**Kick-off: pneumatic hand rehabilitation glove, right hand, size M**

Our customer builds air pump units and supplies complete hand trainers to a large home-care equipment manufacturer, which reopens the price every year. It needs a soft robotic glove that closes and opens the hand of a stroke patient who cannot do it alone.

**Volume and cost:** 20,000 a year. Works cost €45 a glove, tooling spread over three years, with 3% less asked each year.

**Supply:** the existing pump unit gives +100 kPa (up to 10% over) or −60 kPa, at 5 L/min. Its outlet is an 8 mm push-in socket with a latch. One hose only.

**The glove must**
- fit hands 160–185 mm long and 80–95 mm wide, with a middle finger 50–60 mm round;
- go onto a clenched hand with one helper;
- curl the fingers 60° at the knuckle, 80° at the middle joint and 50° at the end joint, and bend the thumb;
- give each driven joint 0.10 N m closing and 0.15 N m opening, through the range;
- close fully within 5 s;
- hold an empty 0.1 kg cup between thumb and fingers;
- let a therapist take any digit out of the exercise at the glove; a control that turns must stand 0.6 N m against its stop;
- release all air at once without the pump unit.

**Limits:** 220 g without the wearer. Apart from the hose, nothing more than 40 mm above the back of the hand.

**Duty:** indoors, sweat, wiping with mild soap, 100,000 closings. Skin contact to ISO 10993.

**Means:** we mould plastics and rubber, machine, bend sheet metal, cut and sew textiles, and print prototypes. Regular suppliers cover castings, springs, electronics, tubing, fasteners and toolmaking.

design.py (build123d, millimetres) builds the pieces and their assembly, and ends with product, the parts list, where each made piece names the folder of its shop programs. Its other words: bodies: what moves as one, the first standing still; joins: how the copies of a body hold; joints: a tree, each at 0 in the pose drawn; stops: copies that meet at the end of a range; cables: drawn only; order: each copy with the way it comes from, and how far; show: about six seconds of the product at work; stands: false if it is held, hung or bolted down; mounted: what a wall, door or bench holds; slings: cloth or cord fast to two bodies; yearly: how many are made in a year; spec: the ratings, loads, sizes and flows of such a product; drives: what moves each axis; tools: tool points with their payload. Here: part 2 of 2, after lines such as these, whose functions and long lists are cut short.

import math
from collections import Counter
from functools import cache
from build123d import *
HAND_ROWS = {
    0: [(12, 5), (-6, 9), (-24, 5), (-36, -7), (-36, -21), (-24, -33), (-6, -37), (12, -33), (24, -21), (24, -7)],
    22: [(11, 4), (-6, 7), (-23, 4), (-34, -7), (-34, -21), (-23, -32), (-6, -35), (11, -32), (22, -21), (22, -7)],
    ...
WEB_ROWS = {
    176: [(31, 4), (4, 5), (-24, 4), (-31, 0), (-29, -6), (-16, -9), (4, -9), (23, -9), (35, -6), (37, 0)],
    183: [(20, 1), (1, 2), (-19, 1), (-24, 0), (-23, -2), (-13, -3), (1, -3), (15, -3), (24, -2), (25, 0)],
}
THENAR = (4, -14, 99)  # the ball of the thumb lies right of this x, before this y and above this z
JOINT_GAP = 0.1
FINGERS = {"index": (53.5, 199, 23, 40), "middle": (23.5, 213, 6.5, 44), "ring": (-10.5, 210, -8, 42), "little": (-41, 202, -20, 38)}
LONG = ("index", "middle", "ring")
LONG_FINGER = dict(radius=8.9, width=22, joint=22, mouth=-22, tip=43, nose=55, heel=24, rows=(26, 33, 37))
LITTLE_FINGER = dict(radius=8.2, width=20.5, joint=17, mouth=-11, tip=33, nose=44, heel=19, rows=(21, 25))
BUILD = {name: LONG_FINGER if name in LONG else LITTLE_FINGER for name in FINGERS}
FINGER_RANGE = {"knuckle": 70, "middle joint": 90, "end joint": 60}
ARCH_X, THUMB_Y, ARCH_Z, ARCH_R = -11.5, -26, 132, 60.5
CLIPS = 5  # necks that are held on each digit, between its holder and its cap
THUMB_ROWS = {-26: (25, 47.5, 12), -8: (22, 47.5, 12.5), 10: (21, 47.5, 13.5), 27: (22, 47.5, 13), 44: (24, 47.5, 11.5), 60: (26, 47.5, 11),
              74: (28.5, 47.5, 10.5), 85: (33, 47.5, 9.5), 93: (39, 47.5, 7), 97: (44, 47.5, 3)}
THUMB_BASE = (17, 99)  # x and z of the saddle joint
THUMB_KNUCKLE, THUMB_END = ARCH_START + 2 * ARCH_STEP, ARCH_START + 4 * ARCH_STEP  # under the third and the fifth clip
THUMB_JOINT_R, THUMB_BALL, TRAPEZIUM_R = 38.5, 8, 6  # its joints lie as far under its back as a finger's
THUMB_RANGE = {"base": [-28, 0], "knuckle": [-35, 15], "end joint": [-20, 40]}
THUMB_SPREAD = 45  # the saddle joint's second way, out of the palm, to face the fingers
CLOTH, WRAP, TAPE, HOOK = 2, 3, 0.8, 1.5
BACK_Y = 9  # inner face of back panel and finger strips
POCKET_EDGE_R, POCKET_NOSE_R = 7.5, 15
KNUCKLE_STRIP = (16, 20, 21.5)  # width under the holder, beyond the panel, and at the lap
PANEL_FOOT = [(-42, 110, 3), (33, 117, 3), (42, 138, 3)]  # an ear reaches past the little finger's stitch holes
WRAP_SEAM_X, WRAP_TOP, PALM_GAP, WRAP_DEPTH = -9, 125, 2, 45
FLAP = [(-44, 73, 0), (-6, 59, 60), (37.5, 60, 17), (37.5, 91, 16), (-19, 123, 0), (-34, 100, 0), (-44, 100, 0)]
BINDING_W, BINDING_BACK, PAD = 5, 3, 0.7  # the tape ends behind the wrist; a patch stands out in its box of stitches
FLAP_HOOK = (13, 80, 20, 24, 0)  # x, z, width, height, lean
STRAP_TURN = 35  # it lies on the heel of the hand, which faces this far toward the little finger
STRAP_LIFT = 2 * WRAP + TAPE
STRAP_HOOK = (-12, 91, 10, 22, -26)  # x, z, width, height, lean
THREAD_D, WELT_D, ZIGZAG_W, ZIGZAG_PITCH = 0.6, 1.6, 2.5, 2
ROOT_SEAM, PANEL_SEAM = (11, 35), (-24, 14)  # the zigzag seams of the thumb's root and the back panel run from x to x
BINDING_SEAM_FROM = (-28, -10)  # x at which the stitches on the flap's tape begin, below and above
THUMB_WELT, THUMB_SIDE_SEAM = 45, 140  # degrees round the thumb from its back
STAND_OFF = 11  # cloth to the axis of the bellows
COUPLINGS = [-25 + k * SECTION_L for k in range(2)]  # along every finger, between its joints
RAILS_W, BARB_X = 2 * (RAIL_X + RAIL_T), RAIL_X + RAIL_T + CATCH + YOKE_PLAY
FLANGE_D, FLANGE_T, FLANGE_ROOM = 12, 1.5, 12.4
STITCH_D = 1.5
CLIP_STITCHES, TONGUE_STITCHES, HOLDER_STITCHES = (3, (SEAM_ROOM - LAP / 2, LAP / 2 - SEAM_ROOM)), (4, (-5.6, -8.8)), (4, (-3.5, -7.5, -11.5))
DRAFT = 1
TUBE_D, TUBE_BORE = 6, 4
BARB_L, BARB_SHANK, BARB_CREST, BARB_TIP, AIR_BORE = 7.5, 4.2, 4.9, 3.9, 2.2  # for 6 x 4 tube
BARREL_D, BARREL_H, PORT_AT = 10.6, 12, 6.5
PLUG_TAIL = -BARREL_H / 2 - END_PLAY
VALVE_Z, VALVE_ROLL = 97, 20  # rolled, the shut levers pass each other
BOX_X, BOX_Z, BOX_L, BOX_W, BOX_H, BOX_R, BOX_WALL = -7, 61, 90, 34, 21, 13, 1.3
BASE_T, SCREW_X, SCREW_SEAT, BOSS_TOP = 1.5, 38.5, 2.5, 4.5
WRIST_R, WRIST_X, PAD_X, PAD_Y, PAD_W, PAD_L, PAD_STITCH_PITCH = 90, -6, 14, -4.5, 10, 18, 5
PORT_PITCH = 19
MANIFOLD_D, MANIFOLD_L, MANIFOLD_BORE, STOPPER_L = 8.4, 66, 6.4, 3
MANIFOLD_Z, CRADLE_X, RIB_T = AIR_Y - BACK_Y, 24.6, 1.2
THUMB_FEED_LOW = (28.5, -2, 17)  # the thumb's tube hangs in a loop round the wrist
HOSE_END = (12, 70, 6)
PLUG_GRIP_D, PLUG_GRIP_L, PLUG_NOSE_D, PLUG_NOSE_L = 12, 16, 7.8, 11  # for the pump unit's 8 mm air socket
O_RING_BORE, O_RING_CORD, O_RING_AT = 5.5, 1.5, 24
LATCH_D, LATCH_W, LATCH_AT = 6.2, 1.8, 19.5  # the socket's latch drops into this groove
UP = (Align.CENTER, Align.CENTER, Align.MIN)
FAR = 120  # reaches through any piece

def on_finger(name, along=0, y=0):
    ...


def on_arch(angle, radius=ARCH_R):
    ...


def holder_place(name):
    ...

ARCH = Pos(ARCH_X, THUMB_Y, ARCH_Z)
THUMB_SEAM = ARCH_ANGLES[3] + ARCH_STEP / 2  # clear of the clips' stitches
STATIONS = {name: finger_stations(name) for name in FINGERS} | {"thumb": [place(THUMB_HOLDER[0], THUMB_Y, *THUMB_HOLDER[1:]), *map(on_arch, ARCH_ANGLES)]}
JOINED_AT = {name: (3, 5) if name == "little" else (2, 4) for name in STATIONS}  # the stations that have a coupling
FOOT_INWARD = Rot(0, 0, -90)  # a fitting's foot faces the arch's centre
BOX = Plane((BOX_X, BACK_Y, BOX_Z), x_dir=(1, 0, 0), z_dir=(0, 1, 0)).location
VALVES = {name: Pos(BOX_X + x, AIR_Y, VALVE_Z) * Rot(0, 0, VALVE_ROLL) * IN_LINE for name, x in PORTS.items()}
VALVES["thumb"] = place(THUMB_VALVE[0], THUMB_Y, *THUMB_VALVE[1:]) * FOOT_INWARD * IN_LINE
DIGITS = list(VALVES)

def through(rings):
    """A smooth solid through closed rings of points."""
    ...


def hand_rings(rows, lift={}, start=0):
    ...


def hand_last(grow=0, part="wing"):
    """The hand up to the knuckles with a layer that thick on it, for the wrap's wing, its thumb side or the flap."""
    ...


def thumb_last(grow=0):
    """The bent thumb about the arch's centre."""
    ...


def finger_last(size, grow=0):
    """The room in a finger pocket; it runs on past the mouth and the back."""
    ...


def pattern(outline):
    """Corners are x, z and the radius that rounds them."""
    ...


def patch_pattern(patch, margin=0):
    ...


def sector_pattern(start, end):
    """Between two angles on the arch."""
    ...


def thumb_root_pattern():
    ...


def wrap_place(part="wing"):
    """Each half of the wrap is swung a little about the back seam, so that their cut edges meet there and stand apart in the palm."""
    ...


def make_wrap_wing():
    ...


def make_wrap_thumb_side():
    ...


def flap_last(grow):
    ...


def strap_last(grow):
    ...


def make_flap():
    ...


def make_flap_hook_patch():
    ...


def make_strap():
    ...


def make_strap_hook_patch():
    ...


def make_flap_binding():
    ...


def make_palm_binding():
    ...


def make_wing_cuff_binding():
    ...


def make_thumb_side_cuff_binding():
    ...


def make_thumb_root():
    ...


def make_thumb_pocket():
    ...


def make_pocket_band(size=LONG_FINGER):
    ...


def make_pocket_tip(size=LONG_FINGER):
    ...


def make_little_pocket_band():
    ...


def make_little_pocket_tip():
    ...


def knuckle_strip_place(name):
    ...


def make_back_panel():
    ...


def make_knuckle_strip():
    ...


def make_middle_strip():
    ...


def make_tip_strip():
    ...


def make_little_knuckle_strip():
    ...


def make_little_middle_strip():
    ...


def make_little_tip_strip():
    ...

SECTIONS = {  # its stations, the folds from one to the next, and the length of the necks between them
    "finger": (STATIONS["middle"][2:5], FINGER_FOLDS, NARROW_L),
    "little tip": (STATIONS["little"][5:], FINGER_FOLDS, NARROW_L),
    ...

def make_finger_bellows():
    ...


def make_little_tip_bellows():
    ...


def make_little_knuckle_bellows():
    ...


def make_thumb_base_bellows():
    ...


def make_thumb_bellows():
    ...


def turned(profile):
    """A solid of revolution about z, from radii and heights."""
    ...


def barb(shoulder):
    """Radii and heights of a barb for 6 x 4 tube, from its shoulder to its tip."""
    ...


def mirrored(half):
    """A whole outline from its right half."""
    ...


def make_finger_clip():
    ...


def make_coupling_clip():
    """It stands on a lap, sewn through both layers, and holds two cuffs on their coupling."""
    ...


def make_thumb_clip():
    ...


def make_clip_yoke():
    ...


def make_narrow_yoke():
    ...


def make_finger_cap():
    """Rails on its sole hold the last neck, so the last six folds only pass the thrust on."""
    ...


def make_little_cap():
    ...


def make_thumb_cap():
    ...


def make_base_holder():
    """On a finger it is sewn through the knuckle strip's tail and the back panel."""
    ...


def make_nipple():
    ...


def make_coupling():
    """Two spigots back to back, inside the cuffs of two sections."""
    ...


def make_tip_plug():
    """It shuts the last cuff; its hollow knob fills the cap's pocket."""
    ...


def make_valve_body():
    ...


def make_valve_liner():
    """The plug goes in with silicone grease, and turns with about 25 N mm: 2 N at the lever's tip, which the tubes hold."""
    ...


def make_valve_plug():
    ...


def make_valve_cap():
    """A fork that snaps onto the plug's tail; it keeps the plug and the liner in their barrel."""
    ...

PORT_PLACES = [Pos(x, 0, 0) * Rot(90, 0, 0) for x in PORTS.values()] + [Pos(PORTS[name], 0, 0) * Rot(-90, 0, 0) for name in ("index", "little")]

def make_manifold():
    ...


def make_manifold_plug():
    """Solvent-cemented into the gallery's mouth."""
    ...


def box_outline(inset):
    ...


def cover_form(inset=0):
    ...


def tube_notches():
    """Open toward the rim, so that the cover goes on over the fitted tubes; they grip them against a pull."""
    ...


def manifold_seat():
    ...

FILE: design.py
def make_distributor_cover():
    roof = BOX_H - BOX_WALL
    with BuildPart() as cover:
        add(cover_form())
        add(cover_form(BOX_WALL), mode=Mode.SUBTRACT)
        with BuildSketch(Plane.XY.offset(roof + 0.5)):
            with Locations((-SCREW_X, 0), (SCREW_X, 0)):
                Circle(2.4)
        extrude(amount=BOSS_TOP - roof - 0.5, taper=DRAFT / 2)
        with BuildSketch(Plane.XY.offset(roof)):
            with Locations((-CRADLE_X, 0), (CRADLE_X, 0)):
                Rectangle(RIB_T, MANIFOLD_D + 3)
        extrude(amount=MANIFOLD_Z + 2 - roof, taper=DRAFT / 2)
        add(manifold_seat(), mode=Mode.SUBTRACT)
        with Locations((-SCREW_X, 0, BOSS_TOP), (SCREW_X, 0, BOSS_TOP)):
            add(turned([(0, 0), (1.2, 0), (0.92, 0.5), (0.78, roof - BOSS_TOP), (0, roof - BOSS_TOP)]), mode=Mode.SUBTRACT)
        add(tube_notches(), mode=Mode.SUBTRACT)
    return cover.part


def screw_seat():
    return turned([(0, 0), (2.4, 0), (2.3, SCREW_SEAT), (1.25, SCREW_SEAT), (1.2, BOSS_TOP), (0, BOSS_TOP)])


PADS = [(WRIST_X - BOX_X + side * PAD_X, PAD_Y) for side in (-1, 1)]


def wrist_pads(wall=0):
    """The pads under the base, or a wall further in the wells over them, in which the thread lies."""
    with BuildPart() as pads:
        with BuildSketch(Plane.XY.offset(wall)):
            with Locations(*PADS):
                RectangleRounded(PAD_W - 2 * wall, PAD_L - 2 * wall, 3 - wall)
        extrude(amount=-2 * BASE_T, taper=DRAFT)
        with Locations((WRIST_X - BOX_X, 0, -WRIST_R)):
            Cylinder(WRIST_R + wall, BOX_W, rotation=(90, 0, 0), mode=Mode.SUBTRACT)
    return pads.part


def make_distributor_base():
    screws = [(-SCREW_X, 0), (SCREW_X, 0)]
    with BuildPart() as base:
        with BuildSketch():
            add(box_outline(BOX_WALL + 0.25))
        extrude(amount=BASE_T, taper=DRAFT)
        add(wrist_pads())
        add(wrist_pads(BASE_T), mode=Mode.SUBTRACT)
        with Locations(*PADS), GridLocations(0, PAD_STITCH_PITCH, 1, 3):
            Cylinder(STITCH_D / 2, 4 * BASE_T, mode=Mode.SUBTRACT)
        with BuildSketch(Plane.XY.offset(BASE_T)):
            with Locations(*screws):
                Circle(3.7)
        extrude(amount=BOSS_TOP - BASE_T, taper=DRAFT)
        with BuildSketch(Plane.XY.offset(BASE_T)):
            with Locations((-CRADLE_X, 0), (CRADLE_X, 0)):
                Rectangle(RIB_T + 0.2, MANIFOLD_D + 3)
        extrude(amount=MANIFOLD_Z - 1 - BASE_T, taper=DRAFT / 2)
        add(manifold_seat(), mode=Mode.SUBTRACT)
        # Two walls shut the cover's notches under the tubes
        with BuildSketch(Plane.XY.offset(BASE_T)):
            with Locations((0, BOX_W / 2 - BOX_WALL - 1.5), (0, -BOX_W / 2 + BOX_WALL + 1.5)):
                Rectangle(3 * PORT_PITCH + TUBE_D + 2, RIB_T)
        extrude(amount=MANIFOLD_Z - TUBE_D / 2 - 0.2 - BASE_T, taper=DRAFT / 2)
        with Locations(*screws):
            add(screw_seat(), mode=Mode.SUBTRACT)
    return base.part


def hose_plug_bore(beyond=0):
    low, top = -BARB_L - beyond, PLUG_GRIP_L + PLUG_NOSE_L + beyond
    return turned([(0, low), (AIR_BORE / 2, low), (AIR_BORE / 2, -BARB_L), (AIR_BORE / 2 + 0.08, 1.5), (1.6, 3), (1.85, top - beyond), (1.85, top + 0.01), (0, top + 0.01)])


def make_hose_plug():
    grip, nose, groove, top = PLUG_GRIP_D / 2, PLUG_NOSE_D / 2, O_RING_BORE / 2 + 0.05, PLUG_GRIP_L + PLUG_NOSE_L
    ribs = [p for z in (0, 3.6, 7.2, 10.8, 14.4) for p in ((nose, z - 0.04), (grip, z + 0.04), (grip, z + 1.56), (nose, z + 1.64))]
    grooves = [p for at, half, root in ((LATCH_AT, LATCH_W / 2, LATCH_D / 2), (O_RING_AT, 1, groove))
               for p in ((nose, at - half), (root, at - half + 0.05), (root, at + half - 0.05), (nose, at + half))]
    with BuildPart() as plug:
        add(turned([(0, -BARB_L), *[(r, -z) for r, z in barb(0)][::-1], *ribs[1:], *grooves, (nose, top - 1), (nose - 0.7, top), (0, top)]))
        add(hose_plug_bore(1), mode=Mode.SUBTRACT)
    return plug.part


# ---- Bought: tube, screws, O-ring -----------------------------------------------------------
def tube(start, finish, via=()):
    """From one barb's shoulder to another's; each place points along its barb."""
    a, b, way_a, way_b = start.position, finish.position, start.z_axis.direction, finish.z_axis.direction
    with BuildPart() as part:
        with BuildLine() as path:
            if (b - a).normalized().dot(way_a) > 0.9999:
                Line(a, b)
            else:
                Line(a, a + way_a * BARB_L)
                Spline(a + way_a * BARB_L, *via, b + way_b * BARB_L, tangents=(way_a, -way_b))
                Line(b + way_b * BARB_L, b)
        with BuildSketch(Plane(a, z_dir=way_a)):
            Circle(TUBE_D / 2)
            Circle(TUBE_BORE / 2, mode=Mode.SUBTRACT)
        sweep(path=path.wire())
    return part.part


def valve_port(name, side):
    return VALVES[name] * Rot(0, side * 90, 0) * Pos(0, 0, PORT_AT)


def manifold_port(k):
    return BOX * Pos(0, 0, MANIFOLD_Z) * PORT_PLACES[k] * Pos(0, 0, PORT_AT)


HOSE_PLUG = Pos(*HOSE_END) * Rot(0, 90, 0)


def make_digit_tube(name):
    return tube(valve_port(name, 1), holder_place(name) * Rot(180, 0, 0) * Pos(0, 0, FLANGE_T))


def make_valve_tube():
    return tube(Location(), Pos(0, 0, VALVE_Z - BOX_Z - 2 * PORT_AT) * Rot(180, 0, 0))


def make_thumb_feed_tube():
    return tube(manifold_port(4), valve_port("thumb", -1), [THUMB_FEED_LOW])


def make_hose():
    return tube(manifold_port(5), HOSE_PLUG * Rot(180, 0, 0))


def make_screw():
    with BuildPart() as screw:
        Cylinder(2.1, 1.8, align=UP)
        fillet(screw.edges().group_by(Axis.Z)[-1], 0.8)
        with Locations((0, 0, -9.5)):
            Cylinder(1.1, 9.5, align=UP)
        with Locations((0, 0, 1.8)):
            Box(2.2, 0.5, 1.8, mode=Mode.SUBTRACT)
            Box(0.5, 2.2, 1.8, mode=Mode.SUBTRACT)
    return screw.part


def make_o_ring():
    with BuildPart() as ring:
        Torus((O_RING_BORE + O_RING_CORD) / 2, O_RING_CORD / 2)
    return ring.part


# ---- The wearer's hand, which the glove works on and whose joints are its pivots --------------
def bone(radius, length, tip_radius, socket=False):
    """A phalanx from its ball at the origin, to a round tip or to the socket for the next one's ball."""
    with BuildPart() as part:
        with BuildSketch(Plane.XZ):
            with BuildLine():
                RadiusArc((0, -radius), (radius, 0), -radius)
                if socket:
                    rim = (math.sqrt((tip_radius + JOINT_GAP) ** 2 - 9), length - 3)
                    Polyline((radius, 0), (tip_radius, length - 3), rim)
                    RadiusArc(rim, (0, length - tip_radius - JOINT_GAP), tip_radius + JOINT_GAP)
                    Line((0, length - tip_radius - JOINT_GAP), (0, -radius))
                else:
                    Line((radius, 0), (tip_radius, length))
                    RadiusArc((tip_radius, length), (0, length + tip_radius), -tip_radius)
                    Line((0, length + tip_radius), (0, -radius))
            make_face()
        revolve(axis=Axis.Z)
    return part.part


def make_first_phalanx(name):
    radius = BUILD[name]["radius"]
    return bone(radius, FINGERS[name][3], radius, True)


def make_middle_phalanx(size):
    return bone(size["radius"], size["joint"], size["radius"] - 1.2, True)


def make_end_phalanx(size):
    """The soft fingertip fills its pocket's nose, with the nail against the strip."""
    with BuildPart() as part:
        add(bone(size["radius"] - 1.2, size["tip"] - size["joint"], size["width"] / 2 + CLOTH))
        with Locations((0, 0, -size["joint"])):
            add(finger_last(size, -JOINT_GAP), mode=Mode.INTERSECT)
        split(bisect_by=Plane.XZ.offset(JOINT_GAP - BACK_Y), keep=Keep.TOP)
    return part.part


def thenar_block():
    with BuildPart() as block:
        with Locations(THENAR):
            Box(FAR, FAR, WRAP_TOP - THENAR[2], align=(Align.MIN, Align.MAX, Align.MIN))
    return block.part


@cache
def whole_hand():
    return through(hand_rings(HAND_ROWS | WEB_ROWS))


def thumb_stretch(cut):
    with BuildPart() as part:
        with BuildSketch(Plane.XZ):
            add(cut)
        extrude(amount=FAR, both=True)
        add(thumb_last(), mode=Mode.INTERSECT)
    return part.part.moved(ARCH)


def trapezium(gap=0):
    """The small bone on which the thumb turns two ways."""
    with BuildPart() as ball:
        with Locations((THUMB_BASE[0], THUMB_Y, THUMB_BASE[1])):
            Sphere(TRAPEZIUM_R + gap)
    return ball.part


def make_trapezium():
    return trapezium()


def make_hand():
    with BuildPart() as hand:
        add(whole_hand())
        add(trapezium(JOINT_GAP), mode=Mode.SUBTRACT)
        add(thenar_block(), mode=Mode.SUBTRACT)
        add(thumb_last(CLOTH + JOINT_GAP).moved(ARCH), mode=Mode.SUBTRACT)
        for name, (*_, length) in FINGERS.items():
            radius = BUILD[name]["radius"] + JOINT_GAP
            with Locations(on_finger(name, -length)):
                add(bone(radius, length, radius), mode=Mode.SUBTRACT)
    return hand.part


def thumb_ball(angle, gap=0):
    with BuildPart() as ball:
        with Locations(on_arch(angle, THUMB_JOINT_R)):
            Sphere(THUMB_BALL + gap)
    return ball.part


def make_thumb_metacarpal():
    with BuildPart() as part:
        add(thenar_block())
        add(whole_hand(), mode=Mode.INTERSECT)
        add(thumb_stretch(thumb_root_pattern() & sector_pattern(-40, THUMB_KNUCKLE)))
        add([trapezium(JOINT_GAP), thumb_ball(THUMB_KNUCKLE, JOINT_GAP)], mode=Mode.SUBTRACT)
    return part.part


def make_thumb_first_phalanx():
    with BuildPart() as part:
        add(thumb_stretch(sector_pattern(THUMB_KNUCKLE, THUMB_END)))
        add(thumb_ball(THUMB_KNUCKLE))
        add(thumb_ball(THUMB_END, JOINT_GAP), mode=Mode.SUBTRACT)
    return part.part


def make_thumb_end_phalanx():
    with BuildPart() as part:
        add(thumb_stretch(sector_pattern(THUMB_END, 120)))
        add(thumb_ball(THUMB_END))
    return part.part


if __name__ == "__main__":
    def along(names, distance=0, y=0):
        return [on_finger(name, distance, y) for name in names]

    def copies(places, piece):
        return [at * piece for at in places]

    def fittings(first, last, names=DIGITS):
        return [at * FOOT_INWARD if name == "thumb" else at for name in names for at in STATIONS[name][first:last]]

    def necks(names, coupled, last=-1):
        """The stations between holder and cap that have a coupling, or that have none."""
        return [at for name in names for k, at in enumerate(STATIONS[name][1:last], 1) if (k in JOINED_AT[name]) == coupled]

    assembly = Compound(children=[
        make_hand(),  # Hand-1
        on_finger("index", -FINGERS["index"][3]) * make_first_phalanx("index"),  # Index phalanx-1
        on_finger("middle", -FINGERS["middle"][3]) * make_first_phalanx("middle"),  # Middle phalanx-1
        on_finger("ring", -FINGERS["ring"][3]) * make_first_phalanx("ring"),  # Ring phalanx-1
        on_finger("little", -FINGERS["little"][3]) * make_first_phalanx("little"),  # Little phalanx-1
        *copies(along(LONG), make_middle_phalanx(LONG_FINGER)),  # Second phalanx
        on_finger("little") * make_middle_phalanx(LITTLE_FINGER),  # Little second phalanx-1
        *copies(along(LONG, LONG_FINGER["joint"]), make_end_phalanx(LONG_FINGER)),  # End phalanx
        on_finger("little", LITTLE_FINGER["joint"]) * make_end_phalanx(LITTLE_FINGER),  # Little end phalanx-1
        make_trapezium(),  # Trapezium-1
        make_thumb_metacarpal(),  # Thumb metacarpal-1
        make_thumb_first_phalanx(),  # Thumb phalanx-1
        make_thumb_end_phalanx(),  # Thumb end phalanx-1
        wrap_place() * make_wrap_wing(),  # Wrap wing-1
        wrap_place("thumb side") * make_wrap_thumb_side(),  # Wrap thumb side-1
        make_flap(),  # Flap-1
        make_flap_hook_patch(),  # Flap hook patch-1
        make_flap_binding(),  # Flap binding-1
        wrap_place() * make_palm_binding(),  # Palm binding-1
        wrap_place() * make_wing_cuff_binding(),  # Wing cuff binding-1
        wrap_place("thumb side") * make_thumb_side_cuff_binding(),  # Thumb side cuff binding-1
        Rot(0, 0, -STRAP_TURN) * make_strap(),  # Strap-1
        Rot(0, 0, -STRAP_TURN) * make_strap_hook_patch(),  # Strap hook patch-1
        make_back_panel(),  # Back panel-1
        *copies(map(knuckle_strip_place, LONG), make_knuckle_strip()),  # Knuckle strip
        *copies(along(LONG), make_middle_strip()),  # Middle strip
        *copies(along(LONG), make_tip_strip()),  # Tip strip
        *copies(along(LONG), make_pocket_band()),  # Pocket band
        *copies(along(LONG), make_pocket_tip()),  # Pocket tip
        knuckle_strip_place("little") * make_little_knuckle_strip(),  # Little knuckle strip-1
        on_finger("little") * make_little_middle_strip(),  # Little middle strip-1
        on_finger("little") * make_little_tip_strip(),  # Little tip strip-1
        on_finger("little") * make_little_pocket_band(),  # Little pocket band-1
        on_finger("little") * make_little_pocket_tip(),  # Little pocket tip-1
        ARCH * make_thumb_root(),  # Thumb root-1
        ARCH * Rot(0, -THUMB_SEAM, 0) * make_thumb_pocket(),  # Thumb pocket-1
        *copies([*(at for name in LONG for at in STATIONS[name][:5:2]), STATIONS["little"][3]], make_finger_bellows()),  # Finger bellows
        holder_place("little") * make_little_knuckle_bellows(),  # Little knuckle bellows-1
        STATIONS["little"][5] * make_little_tip_bellows(),  # Little tip bellows-1
        holder_place("thumb") * make_thumb_base_bellows(),  # Thumb base bellows-1
        *copies(STATIONS["thumb"][2:5:2], make_thumb_bellows()),  # Thumb bellows
        *copies(fittings(0, 1), make_base_holder()),  # Base holder
        *copies(fittings(0, 1), make_nipple()),  # Nipple
        *copies(necks(DIGITS, True), make_coupling()),  # Coupling
        *copies(necks(FINGERS, False, -2), make_finger_clip()),  # Finger clip
        *copies(necks(FINGERS, True), make_coupling_clip()),  # Coupling clip
        *copies(fittings(1, -1, ["thumb"]), make_thumb_clip()),  # Thumb clip
        *copies(necks(FINGERS, False), make_narrow_yoke()),  # Narrow yoke
        *copies(necks(FINGERS, True) + fittings(1, -1, ["thumb"]), make_clip_yoke()),  # Clip yoke
        *copies(fittings(-1, None), make_tip_plug()),  # Tip plug
        *copies(fittings(-1, None, LONG), make_finger_cap()),  # Finger cap
        STATIONS["little"][-1] * make_little_cap(),  # Little cap-1
        STATIONS["thumb"][-1] * FOOT_INWARD * make_thumb_cap(),  # Thumb cap-1
        *copies(VALVES.values(), make_valve_body()),  # Valve body
        *copies(VALVES.values(), make_valve_plug()),  # Valve plug
        *copies(VALVES.values(), make_valve_liner()),  # Valve liner
        *copies([at * Location((0, 0, PLUG_TAIL), (0, 0, -90)) for at in VALVES.values()], make_valve_cap()),  # Valve cap
        BOX * make_distributor_base(),  # Distributor base-1
        BOX * make_distributor_cover(),  # Distributor cover-1
        BOX * Pos(0, 0, MANIFOLD_Z) * make_manifold(),  # Manifold-1
        BOX * Pos(MANIFOLD_L / 2, 0, MANIFOLD_Z) * Rot(0, 90, 0) * make_manifold_plug(),  # Manifold plug-1
        *copies([BOX * Pos(side * SCREW_X, 0, SCREW_SEAT) * Rot(180, 0, 0) for side in (-1, 1)], make_screw()),  # Screw
        *copies([manifold_port(k) for k in range(len(FINGERS))], make_valve_tube()),  # Valve tube
        make_digit_tube("index"),  # Index tube-1
        make_digit_tube("middle"),  # Middle tube-1
        make_digit_tube("ring"),  # Ring tube-1
        make_digit_tube("little"),  # Little tube-1
        make_digit_tube("thumb"),  # Thumb tube-1
        make_thumb_feed_tube(),  # Thumb feed tube-1
        make_hose(),  # Hose-1
        HOSE_PLUG * make_hose_plug(),  # Hose plug-1
        HOSE_PLUG * Pos(0, 0, O_RING_AT) * make_o_ring(),  # O-ring-1
    ])


# ---- The product ----------------------------------------------------------------------------
ORANGE, BLACK, WHITE, SKIN = "#f08a1c fabric", "#1c1a1a fabric", "#f2f2f0 plastic", "#e3b9a2 plastic"


def made(name, material, finish, **more):
    return {name: {"folder": name.lower().replace(" ", "_"), "material": material, "finish": finish, **more}}


pieces = {}
for name in ("Hand", "Index phalanx", "Middle phalanx", "Ring phalanx", "Little phalanx", "Second phalanx", "Little second phalanx", "End phalanx",
             "Little end phalanx", "Trapezium", "Thumb metacarpal", "Thumb phalanx", "Thumb end phalanx"):
    pieces[name] = {"bought": "jointed hand form, right, size M, for the wearer's hand", "prop": True, "material": "silicone", "finish": SKIN}
for name in ("Wrap wing", "Wrap thumb side", "Flap", "Flap hook patch", "Strap hook patch"):
    pieces |= made(name, "fabric", BLACK)
for name in ("Flap binding", "Palm binding", "Wing cuff binding", "Thumb side cuff binding"):
    pieces |= made(name, "fabric", "#2b2929 fabric")
for name in ("Strap", "Back panel", "Knuckle strip", "Middle strip", "Tip strip", "Pocket band", "Pocket tip", "Little knuckle strip", "Little middle strip",
             "Little tip strip", "Little pocket band", "Little pocket tip", "Thumb root", "Thumb pocket"):
    pieces |= made(name, "fabric", ORANGE)
for name in SECTIONS:
    pieces |= made(f"{name.capitalize()} bellows", "silicone", "black plastic", flexible=True)
for name in ("Base holder", "Finger clip", "Coupling clip", "Thumb clip", "Finger cap", "Little cap", "Thumb cap", "Clip yoke", "Narrow yoke"):
    pieces |= made(name, "PA6", "black plastic")
pieces |= made("Nipple", "PP", WHITE) | made("Coupling", "PP", "black plastic") | made("Tip plug", "PP", "black plastic")
for name in ("Manifold", "Manifold plug"):
    pieces |= made(name, "ABS", WHITE)
for name in ("Valve body", "Valve plug", "Valve cap", "Hose plug"):
    pieces |= made(name, "acetal (POM)", WHITE)
pieces |= made("Valve liner", "rubber NBR", "black rubber")
pieces |= made("Distributor base", "ABS", "#38373a plastic") | made("Distributor cover", "ABS", WHITE)
for name in ("Valve tube", *(f"{digit.capitalize()} tube" for digit in DIGITS), "Thumb feed tube", "Hose"):
    pieces[name] = {"bought": f"polyurethane air tube 6 x 4, 85 Shore A, cut as {name.lower()}", "material": "TPU", "finish": "black rubber", "tube": TUBE_D}
pieces |= {"Screw": {"bought": "TAPPING 2.2x9.5", "finish": "zinc steel"}, "O-ring": {"bought": "ORING 5.5x1.5", "material": "rubber NBR"}}

bodies, joints, drives, slings, joins, stops, tools = {"hand": ["Hand-1"]}, [], [], [], [], [], []
back, pockets, actuators, plumbing = [], [], [], []
# 100 kPa on folds of 13 mm mean diameter pushes 13.2 N. The opening folds leave 10 N at half a fist, which is the rating, and 6.5 N
# in a full one. The thrust comes back through the strip, so its arm is the bellows' height over that; no grip of the pocket is counted.
# The strip has to stretch over the bent joints, so it has no tape. Vacuum pulls 8 N, and draws the pocket onto the fingertip
THRUST, PEAK_THRUST = 10, 14.5  # N; the pump may run 10% over
ARM = STAND_OFF + CLOTH / 2
TORQUE, PEAK_TORQUE = (round(force * ARM / 1000, 2) for force in (THRUST, PEAK_THRUST))  # N m
FINGER_SPEED, THUMB_SPEED = (35, 45, 30), (15, 25, 30)  # degrees a second, from the root out
PAYLOAD = 0.1


def put(*names, way=(0, 1, 0), travel=40):
    return {"put": list(names), "from": list(way), "travel": travel}


used = Counter()


def take(piece):
    """The next copy of a piece."""
    used[piece] += 1
    return f"{piece}-{used[piece]}"


def add_axis(digit, joint, on, moves, at, axis, span, root, section, speed):
    """A joint of the wearer's, and the bellows section that bends over it."""
    joints.append({"name": f"{digit} {joint}", "type": "hinge", "on": on, "moves": moves, "at": list(at), "axis": list(axis), "range": span, "flexes": section})
    drives.append({"joint": f"{digit} {joint}", "by": [root, section], "rated": TORQUE, "peak": PEAK_TORQUE, "speed": speed})


def add_actuator(n, name, links, sections, clips, cap_copy, way):
    """One digit's sections are pushed onto their barbs and tested on the bench, laid into the sewn fittings, and shut in by the yokes."""
    nipple, plug, stations, ends = f"Nipple-{n}", f"Tip plug-{n}", STATIONS[name], (0, *JOINED_AT[name], CLIPS + 1)
    spigots = [nipple, take("Coupling"), take("Coupling"), plug]
    yokes = [take("Clip yoke" if name == "thumb" or k in ends else "Narrow yoke") for k in range(1, CLIPS + 1)]
    steps = []
    for k, (link, section) in enumerate(zip(links, sections)):
        held = slice(ends[k], ends[k + 1])
        bodies[link] += [section, spigots[k + 1], *(clip for clip in clips[held] if clip != cap_copy), *yokes[held]]
        joins.extend([[spigots[k], section, "press"], [section, spigots[k + 1], "press"], *([section, clip, "snap"] for clip in clips[held] if clip != cap_copy)])
        steps += [put(section, way=stations[ends[k]].z_axis.direction, travel=10), put(spigots[k + 1], way=stations[ends[k + 1]].z_axis.direction, travel=10)]
    bodies[links[-1]] += [cap_copy]
    joins.extend([[f"Base holder-{n}", sections[0], "snap"], [cap_copy, sections[-1], "snap"], *([yoke, clip, "snap"] for yoke, clip in zip(yokes, clips)),
                  [f"{name.capitalize()} tube-1", nipple, "press"], [f"{name.capitalize()} tube-1", f"Valve body-{n}", "press"]])
    if name == "thumb":
        actuators.extend([{"group": name, "steps": [{"put": sections[:1]}, *steps[1:]]}, put(f"@{name}", way=way), put(nipple, way=-stations[0].z_axis.direction, travel=20)])
    else:
        actuators.extend([{"group": name, "steps": [{"put": [nipple]}, *steps]}, put(f"@{name}", way=way)])
    actuators.extend(put(yoke, way=at.x_axis.direction if name == "thumb" else way, travel=20) for yoke, at in zip(yokes, stations[1:]))


for n, name in enumerate(FINGERS, 1):
    size, long, title, holder = BUILD[name], name in LONG, name.capitalize(), f"Base holder-{n}"
    first, second, last = (f"{name} {link}" for link in ("first phalanx", "second phalanx", "end phalanx"))
    middle_bone, end_bone, knuckle_strip, middle_strip, tip_strip, pocket_band, pocket_tip = (
        take(piece if long else f"Little {piece.lower()}") for piece in ("Second phalanx", "End phalanx", "Knuckle strip", "Middle strip", "Tip strip", "Pocket band", "Pocket tip"))
    sections = [take(f"{kind} bellows") for kind in (["Finger"] * 3 if long else ("Little knuckle", "Finger", "Little tip"))]
    finger_cap, (near, far) = take("Finger cap" if long else "Little cap"), JOINED_AT[name]
    clips = [take("Coupling clip" if k in (near, far) else "Finger clip") for k in range(1, far + 1)]
    bodies |= {first: [f"{title} phalanx-1", middle_strip, pocket_band], second: [middle_bone, tip_strip, pocket_tip], last: [end_bone]}
    across = on_finger(name).x_axis.direction
    links, pivots, roots = ["hand", first, second, last], (-FINGERS[name][3], 0, size["joint"]), (holder, clips[near - 1], clips[far - 1])
    for k, (joint, span) in enumerate(FINGER_RANGE.items()):
        add_axis(name, joint, links[k], links[k + 1], on_finger(name, pivots[k]).position, across, [0, span], roots[k], sections[k], FINGER_SPEED[k])
    joints[-len(FINGER_RANGE)]["after"] = {"thumb spread": THUMB_SPREAD}  # for a grasp the thumb is set clear of the palm
    add_actuator(n, name, links[1:], sections, clips + [finger_cap] * long, finger_cap, (0, 1, 0))
    slings += [[knuckle_strip, "hand", first], [middle_strip, first, second], [pocket_band, first, second], [tip_strip, second, last], [pocket_tip, second, last]]
    joins += [[a, b, "sew"] for a, b in (
        ("Back panel-1", knuckle_strip), (knuckle_strip, middle_strip), (middle_strip, tip_strip), (middle_strip, pocket_band),
        (tip_strip, pocket_tip), (pocket_band, pocket_tip), *((knuckle_strip, copy) for copy in (holder, *clips[:near - 1])),
        *((middle_strip, clip) for clip in clips[near - 1:]), (tip_strip, finger_cap))]
    tools.append({"on": finger_cap, "at": list(on_finger(name, size["tip"] - 8, -size["radius"]).position), "payload_kg": PAYLOAD})
    back += [put(knuckle_strip), put(middle_strip), put(tip_strip, way=(0, -1, 0)), put(holder, *clips, finger_cap)]
    pockets += [put(pocket_band, way=(0, -1, 0), travel=22), put(pocket_tip, way=on_finger(name).z_axis.direction)]

sections, clips = ["Thumb base bellows-1", "Thumb bellows-1", "Thumb bellows-2"], [take("Thumb clip") for _ in range(CLIPS)]
links = ["thumb holder", "thumb metacarpal", "thumb first phalanx", "thumb end phalanx"]
bodies |= dict(zip(links, (["Trapezium-1", "Wrap thumb side-1", "Base holder-5", "Nipple-5"], ["Thumb metacarpal-1", "Thumb root-1", "Strap-1"], ["Thumb phalanx-1", "Thumb pocket-1"], ["Thumb end phalanx-1"])))
pivots = [Vector(THUMB_BASE[0], THUMB_Y, THUMB_BASE[1]), *(on_arch(angle, THUMB_JOINT_R).position for angle in (THUMB_KNUCKLE, THUMB_END))]
# No bellows drives the thumb out of the palm: the wearer sets it opposite the fingers and hooks the strap, and the holder goes with the cloth
joints.append({"name": "thumb spread", "type": "hinge", "on": "hand", "moves": links[0], "at": list(pivots[0]), "range": [0, THUMB_SPREAD],
               "axis": list((holder_place("thumb").position - pivots[0]).normalized()), "flexes": "Thumb tube-1", "holds_by": "hand"})
for k, (joint, span) in enumerate(THUMB_RANGE.items()):
    add_axis("thumb", joint, links[k], links[k + 1], pivots[k], (0, -1, 0), span, ["Base holder-5", *clips][2 * k], sections[k], THUMB_SPEED[k])
add_actuator(5, "thumb", links[1:], sections, clips, "Thumb cap-1", STATIONS["thumb"][-1].x_axis.direction)
slings += [["Wrap thumb side-1", "hand", links[1]], ["Strap-1", "hand", links[1]], ["Thumb root-1", *links[1:3]], ["Thumb pocket-1", *links[2:]]]
joins += [[a, b, "sew"] for a, b in (
    ("Wrap wing-1", "Wrap thumb side-1"), ("Wrap wing-1", "Back panel-1"), ("Wrap thumb side-1", "Back panel-1"), ("Wrap wing-1", "Flap-1"),
    ("Flap-1", "Flap binding-1"), ("Wrap wing-1", "Palm binding-1"), ("Wrap wing-1", "Wing cuff binding-1"), ("Wrap thumb side-1", "Thumb side cuff binding-1"),
    ("Flap-1", "Flap hook patch-1"), ("Strap-1", "Strap hook patch-1"), ("Strap-1", "Thumb root-1"), ("Wrap thumb side-1", "Thumb root-1"),
    ("Wrap thumb side-1", "Base holder-5"), ("Wrap thumb side-1", clips[0]), *(("Thumb root-1", clip) for clip in clips[1:4]),
    ("Thumb root-1", "Thumb pocket-1"), ("Thumb pocket-1", clips[4]), ("Thumb pocket-1", "Thumb cap-1"),
    ("Wrap wing-1", "Distributor base-1"), ("Wrap thumb side-1", "Distributor base-1"))]
# These two are hook and loop, which the wearer closes and peels open
joins += [["Flap hook patch-1", "Wrap thumb side-1", "sew"], ["Strap hook patch-1", "Flap-1", "sew"]]
tools.append({"on": "Thumb cap-1", "at": list(on_arch(85, 33).position), "payload_kg": PAYLOAD})
thumb_fittings = [put(copy, way=at.x_axis.direction) for copy, at in zip(["Base holder-5", *clips, "Thumb cap-1"], STATIONS["thumb"])]

for n, (name, at) in enumerate(VALVES.items(), 1):
    body, liner, plug, keeper = (f"Valve {part}-{n}" for part in ("body", "liner", "plug", "cap"))
    axis, flow = at.z_axis.direction, at.x_axis.direction
    bodies[f"{name} valve"] = [plug, keeper]
    joints.append({"name": f"{name} valve", "type": "hinge", "on": "hand", "moves": f"{name} valve", "at": list(at.position), "axis": list(axis), "range": [0, 90], "holds_by": [liner, plug]})
    stops += [{"joint": f"{name} valve", "at": angle, "between": [plug, body]} for angle in (0, 90)]
    feed = f"Valve tube-{n}" if name in FINGERS else "Thumb feed tube-1"
    joins += [[plug, keeper, "snap"], [feed, body, "press"], [feed, "Manifold-1", "press"]]
    steps = [{"put": [body]}, put(liner, way=-axis, travel=20), put(plug, way=axis, travel=20), put(keeper, way=-flow, travel=10), put(f"{name.capitalize()} tube-1", way=flow, travel=10)]
    plumbing += [{"group": f"{name} valve", "steps": steps}, put(f"@{name} valve", way=axis, travel=30)]
joins += [["Manifold-1", "Manifold plug-1", "glue"], ["Hose-1", "Manifold-1", "press"], ["Hose-1", "Hose plug-1", "press"]]
VALVE_TUBES = [f"Valve tube-{n}" for n in range(1, len(FINGERS) + 1)]
order = [
    {"put": [f"{name}-{n}" for name, piece in pieces.items() if piece.get("prop") for n in range(1, 4 if name in ("Second phalanx", "End phalanx") else 2)]},
    put("Wrap wing-1", way=(-1, 0, 0)), put("Wrap thumb side-1", way=(1, 0, 0), travel=60), put("Distributor base-1"), *thumb_fittings[:2],
    # Every fitting is sewn on while its cloth lies open, before the pockets are closed and before any bellows is near
    {"group": "back", "steps": [{"put": ["Back panel-1"]}, *back]}, put("@back"), *pockets,
    {"group": "thumb root", "steps": [{"put": ["Thumb root-1"]}, *thumb_fittings[2:5]]}, put("@thumb root", way=(0, -1, 0)),
    {"group": "thumb pocket", "steps": [{"put": ["Thumb pocket-1"]}, *thumb_fittings[5:]]}, put("@thumb pocket", way=(0, -1, 0)),
    # All six tubes are on the manifold before the cover grips them
    {"group": "manifold", "steps": [{"put": ["Manifold-1"]}, put("Manifold plug-1", way=(1, 0, 0), travel=10), put(*VALVE_TUBES, way=(0, 0, 1), travel=10),
                                    put("Thumb feed tube-1", "Hose-1", way=(0, 0, -1), travel=12)]},
    put("@manifold", travel=60), put("Distributor cover-1"), put("Screw-1", "Screw-2", way=(0, -1, 0), travel=15),
    *(put(name, way=(0, -1, 0)) for name in ("Palm binding-1", "Wing cuff binding-1", "Thumb side cuff binding-1", "Flap hook patch-1", "Flap-1",
                                             "Flap binding-1", "Strap hook patch-1", "Strap-1")),
    *actuators, *plumbing, put("Hose plug-1", way=(1, 0, 0), travel=12), put("O-ring-1", way=(1, 0, 0), travel=10)]


def thread(points, colour, d=THREAD_D):
    """A seam through points, each with the body that it goes with."""
    ways = [(points[min(k + 1, len(points) - 1)][1] - points[max(k - 1, 0)][1]).normalized() for k in range(len(points))]
    return {"d": d, "finish": colour, "through": [[body, list(at), list(way)] for (body, at), way in zip(points, ways)]}


def on_cloth(last, x, z, side=-1):
    """Where a thread lies on a last: on the palm's side, or on the back."""
    hits = [hit for hit, _ in last.find_intersection_points(Axis((x, 0, z), (0, 1, 0)))]
    return max(hits, key=lambda hit: side * hit.Y) + Vector(0, side * THREAD_D / 2, 0)

def zigzag(span):
    """Each stitch's x, and whether it is an upper one."""
    return [(x, k % 2) for k, x in enumerate(range(span[0], span[1] + 1, ZIGZAG_PITCH))]


def box_stitch(last, patch, count=20):
    rim = patch_pattern(patch, 0.8).wire()
    return [on_cloth(last, (rim @ (k % count / count)).X, (rim @ (k % count / count)).Y) for k in range(count + 1)]


def pocket_seam(name):
    """Up one side of a pocket, round its tip and down the other."""
    size = BUILD[name]
    half, radius = (size["width"] + THREAD_D) / 2, POCKET_EDGE_R + CLOTH + THREAD_D / 2
    corner = Vector(half - radius, size["tip"] + THREAD_D / 2 - radius)
    side = [(half, along) for along in (size["mouth"], -2, 2, size["joint"] - 2, size["joint"] + 2)]
    side += [tuple(corner + Vector(radius, 0).rotate(Axis.Z, angle))[:2] for angle in (0, 30, 60, 90)]
    link = ["first", "second", "end"]
    return [(f"{name} {link[(z > 0) + (z > size['joint'])]} phalanx", (on_finger(name, z, BACK_Y - THREAD_D / 2) * Pos(x, 0, 0)).position) for x, z in mirrored(side)]


def lap_seam(name, k):
    """Two rows right across a lap, through the holes of its clip."""
    half, (low, high) = KNUCKLE_STRIP[2] / 2 - CLOTH / 2, CLIP_STITCHES[1]
    rows = mirrored([(RAILS_W / 2, low), (half - 1, low), (half, 0), (half - 1, high), (RAILS_W / 2, high)])
    return [(f"{name} {('first', 'second')[k]} phalanx", (on_finger(name, COUPLINGS[k] + z, BACK_Y + 2 * CLOTH) * Pos(x, 0, 0)).position) for x, z in rows + rows[:1]]


def binding_seam(count=48):
    """Along the inner edge of the flap's tape, from the cuff round to the strap."""
    with BuildSketch() as inner:
        add(pattern(FLAP))
        offset(amount=1 - BINDING_W)
    rim = [inner.sketch.wire() @ (k / count) for k in range(count)]
    rim = sorted((p for p in rim if p.X > BINDING_SEAM_FROM[p.Y > FLAP_HOOK[1]]), key=lambda p: math.atan2(p.Y - FLAP_HOOK[1], p.X))
    return [on_cloth(flap_last(2 * WRAP + TAPE), p.X, p.Y) for p in rim]


def thumb_seam(round_it, d):
    """Along the thumb, so many degrees round it from its back."""
    turn, grow, points = math.radians(round_it), CLOTH + d / 2, []
    for angle, (inner, outer, half) in list(THUMB_ROWS.items())[1:-1]:
        at = on_arch(angle, (inner + outer) / 2 + ((outer - inner) / 2 + grow) * math.cos(turn)) * Pos(0, -(half + grow) * math.sin(turn), 0)
        points.append((links[1 + (angle > THUMB_KNUCKLE) + (angle > THUMB_END)], at.position))
    return points


def panel_seam():
    (x0, z0, _), (x1, z1, _) = PANEL_FOOT[:2]
    edge = [(x, z0 + (z1 - z0) * (x - x0) / (x1 - x0), upper) for x, upper in zigzag(PANEL_SEAM)]
    return [Vector(x, BACK_Y + CLOTH + THREAD_D / 2, z + ZIGZAG_W / 2) if upper else on_cloth(hand_last(WRAP), x, z - ZIGZAG_W / 2, 1) for x, z, upper in edge]


# The threads that show: overlocked edges of the pockets, the laps' rows, zigzag seams where orange meets black, the flap's tape, and a box round each hook patch
TAN, SOOT = "#b5601a fabric", "#0e0d0d fabric"
threads = [*(thread(pocket_seam(name), TAN) for name in FINGERS), *(thread(lap_seam(name, k), TAN) for name in FINGERS for k in range(len(COUPLINGS))),
           thread([("hand", at) for at in binding_seam()], SOOT),
           thread(thumb_seam(THUMB_SIDE_SEAM, THREAD_D), TAN), *(thread(thumb_seam(side * THUMB_WELT, WELT_D), ORANGE, WELT_D) for side in (-1, 1)),
           thread([(links[1], on_cloth(thumb_last(CLOTH).moved(ARCH), x, WRAP_TOP + upper * ZIGZAG_W)) for x, upper in zigzag(ROOT_SEAM)], SOOT),
           thread([("hand", at) for at in panel_seam()], ORANGE),
           thread([("hand", at) for at in box_stitch(flap_last(2 * WRAP), FLAP_HOOK)], SOOT),
           thread([("hand", at.rotate(Axis.Z, -STRAP_TURN)) for at in box_stitch(strap_last(STRAP_LIFT + CLOTH), STRAP_HOOK)], TAN)]


def hand_pose(fingers=None, thumb=None):
    move = {f"{name} {joint}": angle for name in FINGERS for joint, angle in zip(FINGER_RANGE, fingers or ())}
    return move | {f"thumb {joint}": angle for joint, angle in zip(THUMB_RANGE, thumb or ())}


def air_way(name):
    return {"of": "air", "bar": 1, "in": list((HOSE_PLUG * Pos(0, 0, PLUG_GRIP_L + PLUG_NOSE_L - 2)).position), "out": list((STATIONS[name][-1] * Pos(0, 0, -2)).position),
            "open": {f"{name} valve": 0}, "shut": {f"{name} valve": 90}, "bore": 2}


OPEN_HAND = hand_pose((0, 0, 0), (-27, -33, -20))
# Supply: air at +100 kPa to close and -60 kPa to open, about 5 L/min, from the pump unit through hose, manifold, hand valves and tubes.
# The glove has no wire, board or sensor. The unit's pause key stops the pump, and pulling the hose plug vents every open digit.
# A digit behind a shut valve has emptied through the valve's vent.
product = {
    "name": "Soft robotic rehabilitation glove", "yearly": 20000,
    "pieces": pieces, "bodies": bodies, "joins": joins, "joints": joints, "stops": stops, "slings": slings, "drives": drives, "tools": tools, "order": order, "cables": threads,
    "show": [{"move": OPEN_HAND | {"thumb spread": 40}, "seconds": 1.8},
             {"move": hand_pose((37, 47, 31), (-13, -8, 10)), "seconds": 1.2},
             {"move": OPEN_HAND, "seconds": 1.2},
             {"move": {f"{name} valve": 90 for name in FINGERS}, "seconds": 0.4},
             {"move": hand_pose(thumb=(0, 5, 15)) | {"thumb spread": 0}, "seconds": 1.8}],
    "stands": False, "mounted": ["Hand-1"],  # it is worn, and the forearm carries it
    "spec": {"grams": 170,
             "loads": [{"in": "Manifold-1", "bar": 1.1}, {"in": "Valve body-1", "bar": 1.1}, {"joint": "thumb valve", "newton_metres": 0.6},
                       {"on": "Finger cap-2", "newtons": 13, "way": list(on_finger("middle").z_axis.direction)},
                       {"on": "Little cap-1", "newtons": 13, "way": list(on_finger("little").z_axis.direction)},
                       {"on": "Thumb cap-1", "newtons": 13, "way": list(STATIONS["thumb"][-1].z_axis.direction)}],
             "flows": [air_way(name) for name in DIGITS]},
}
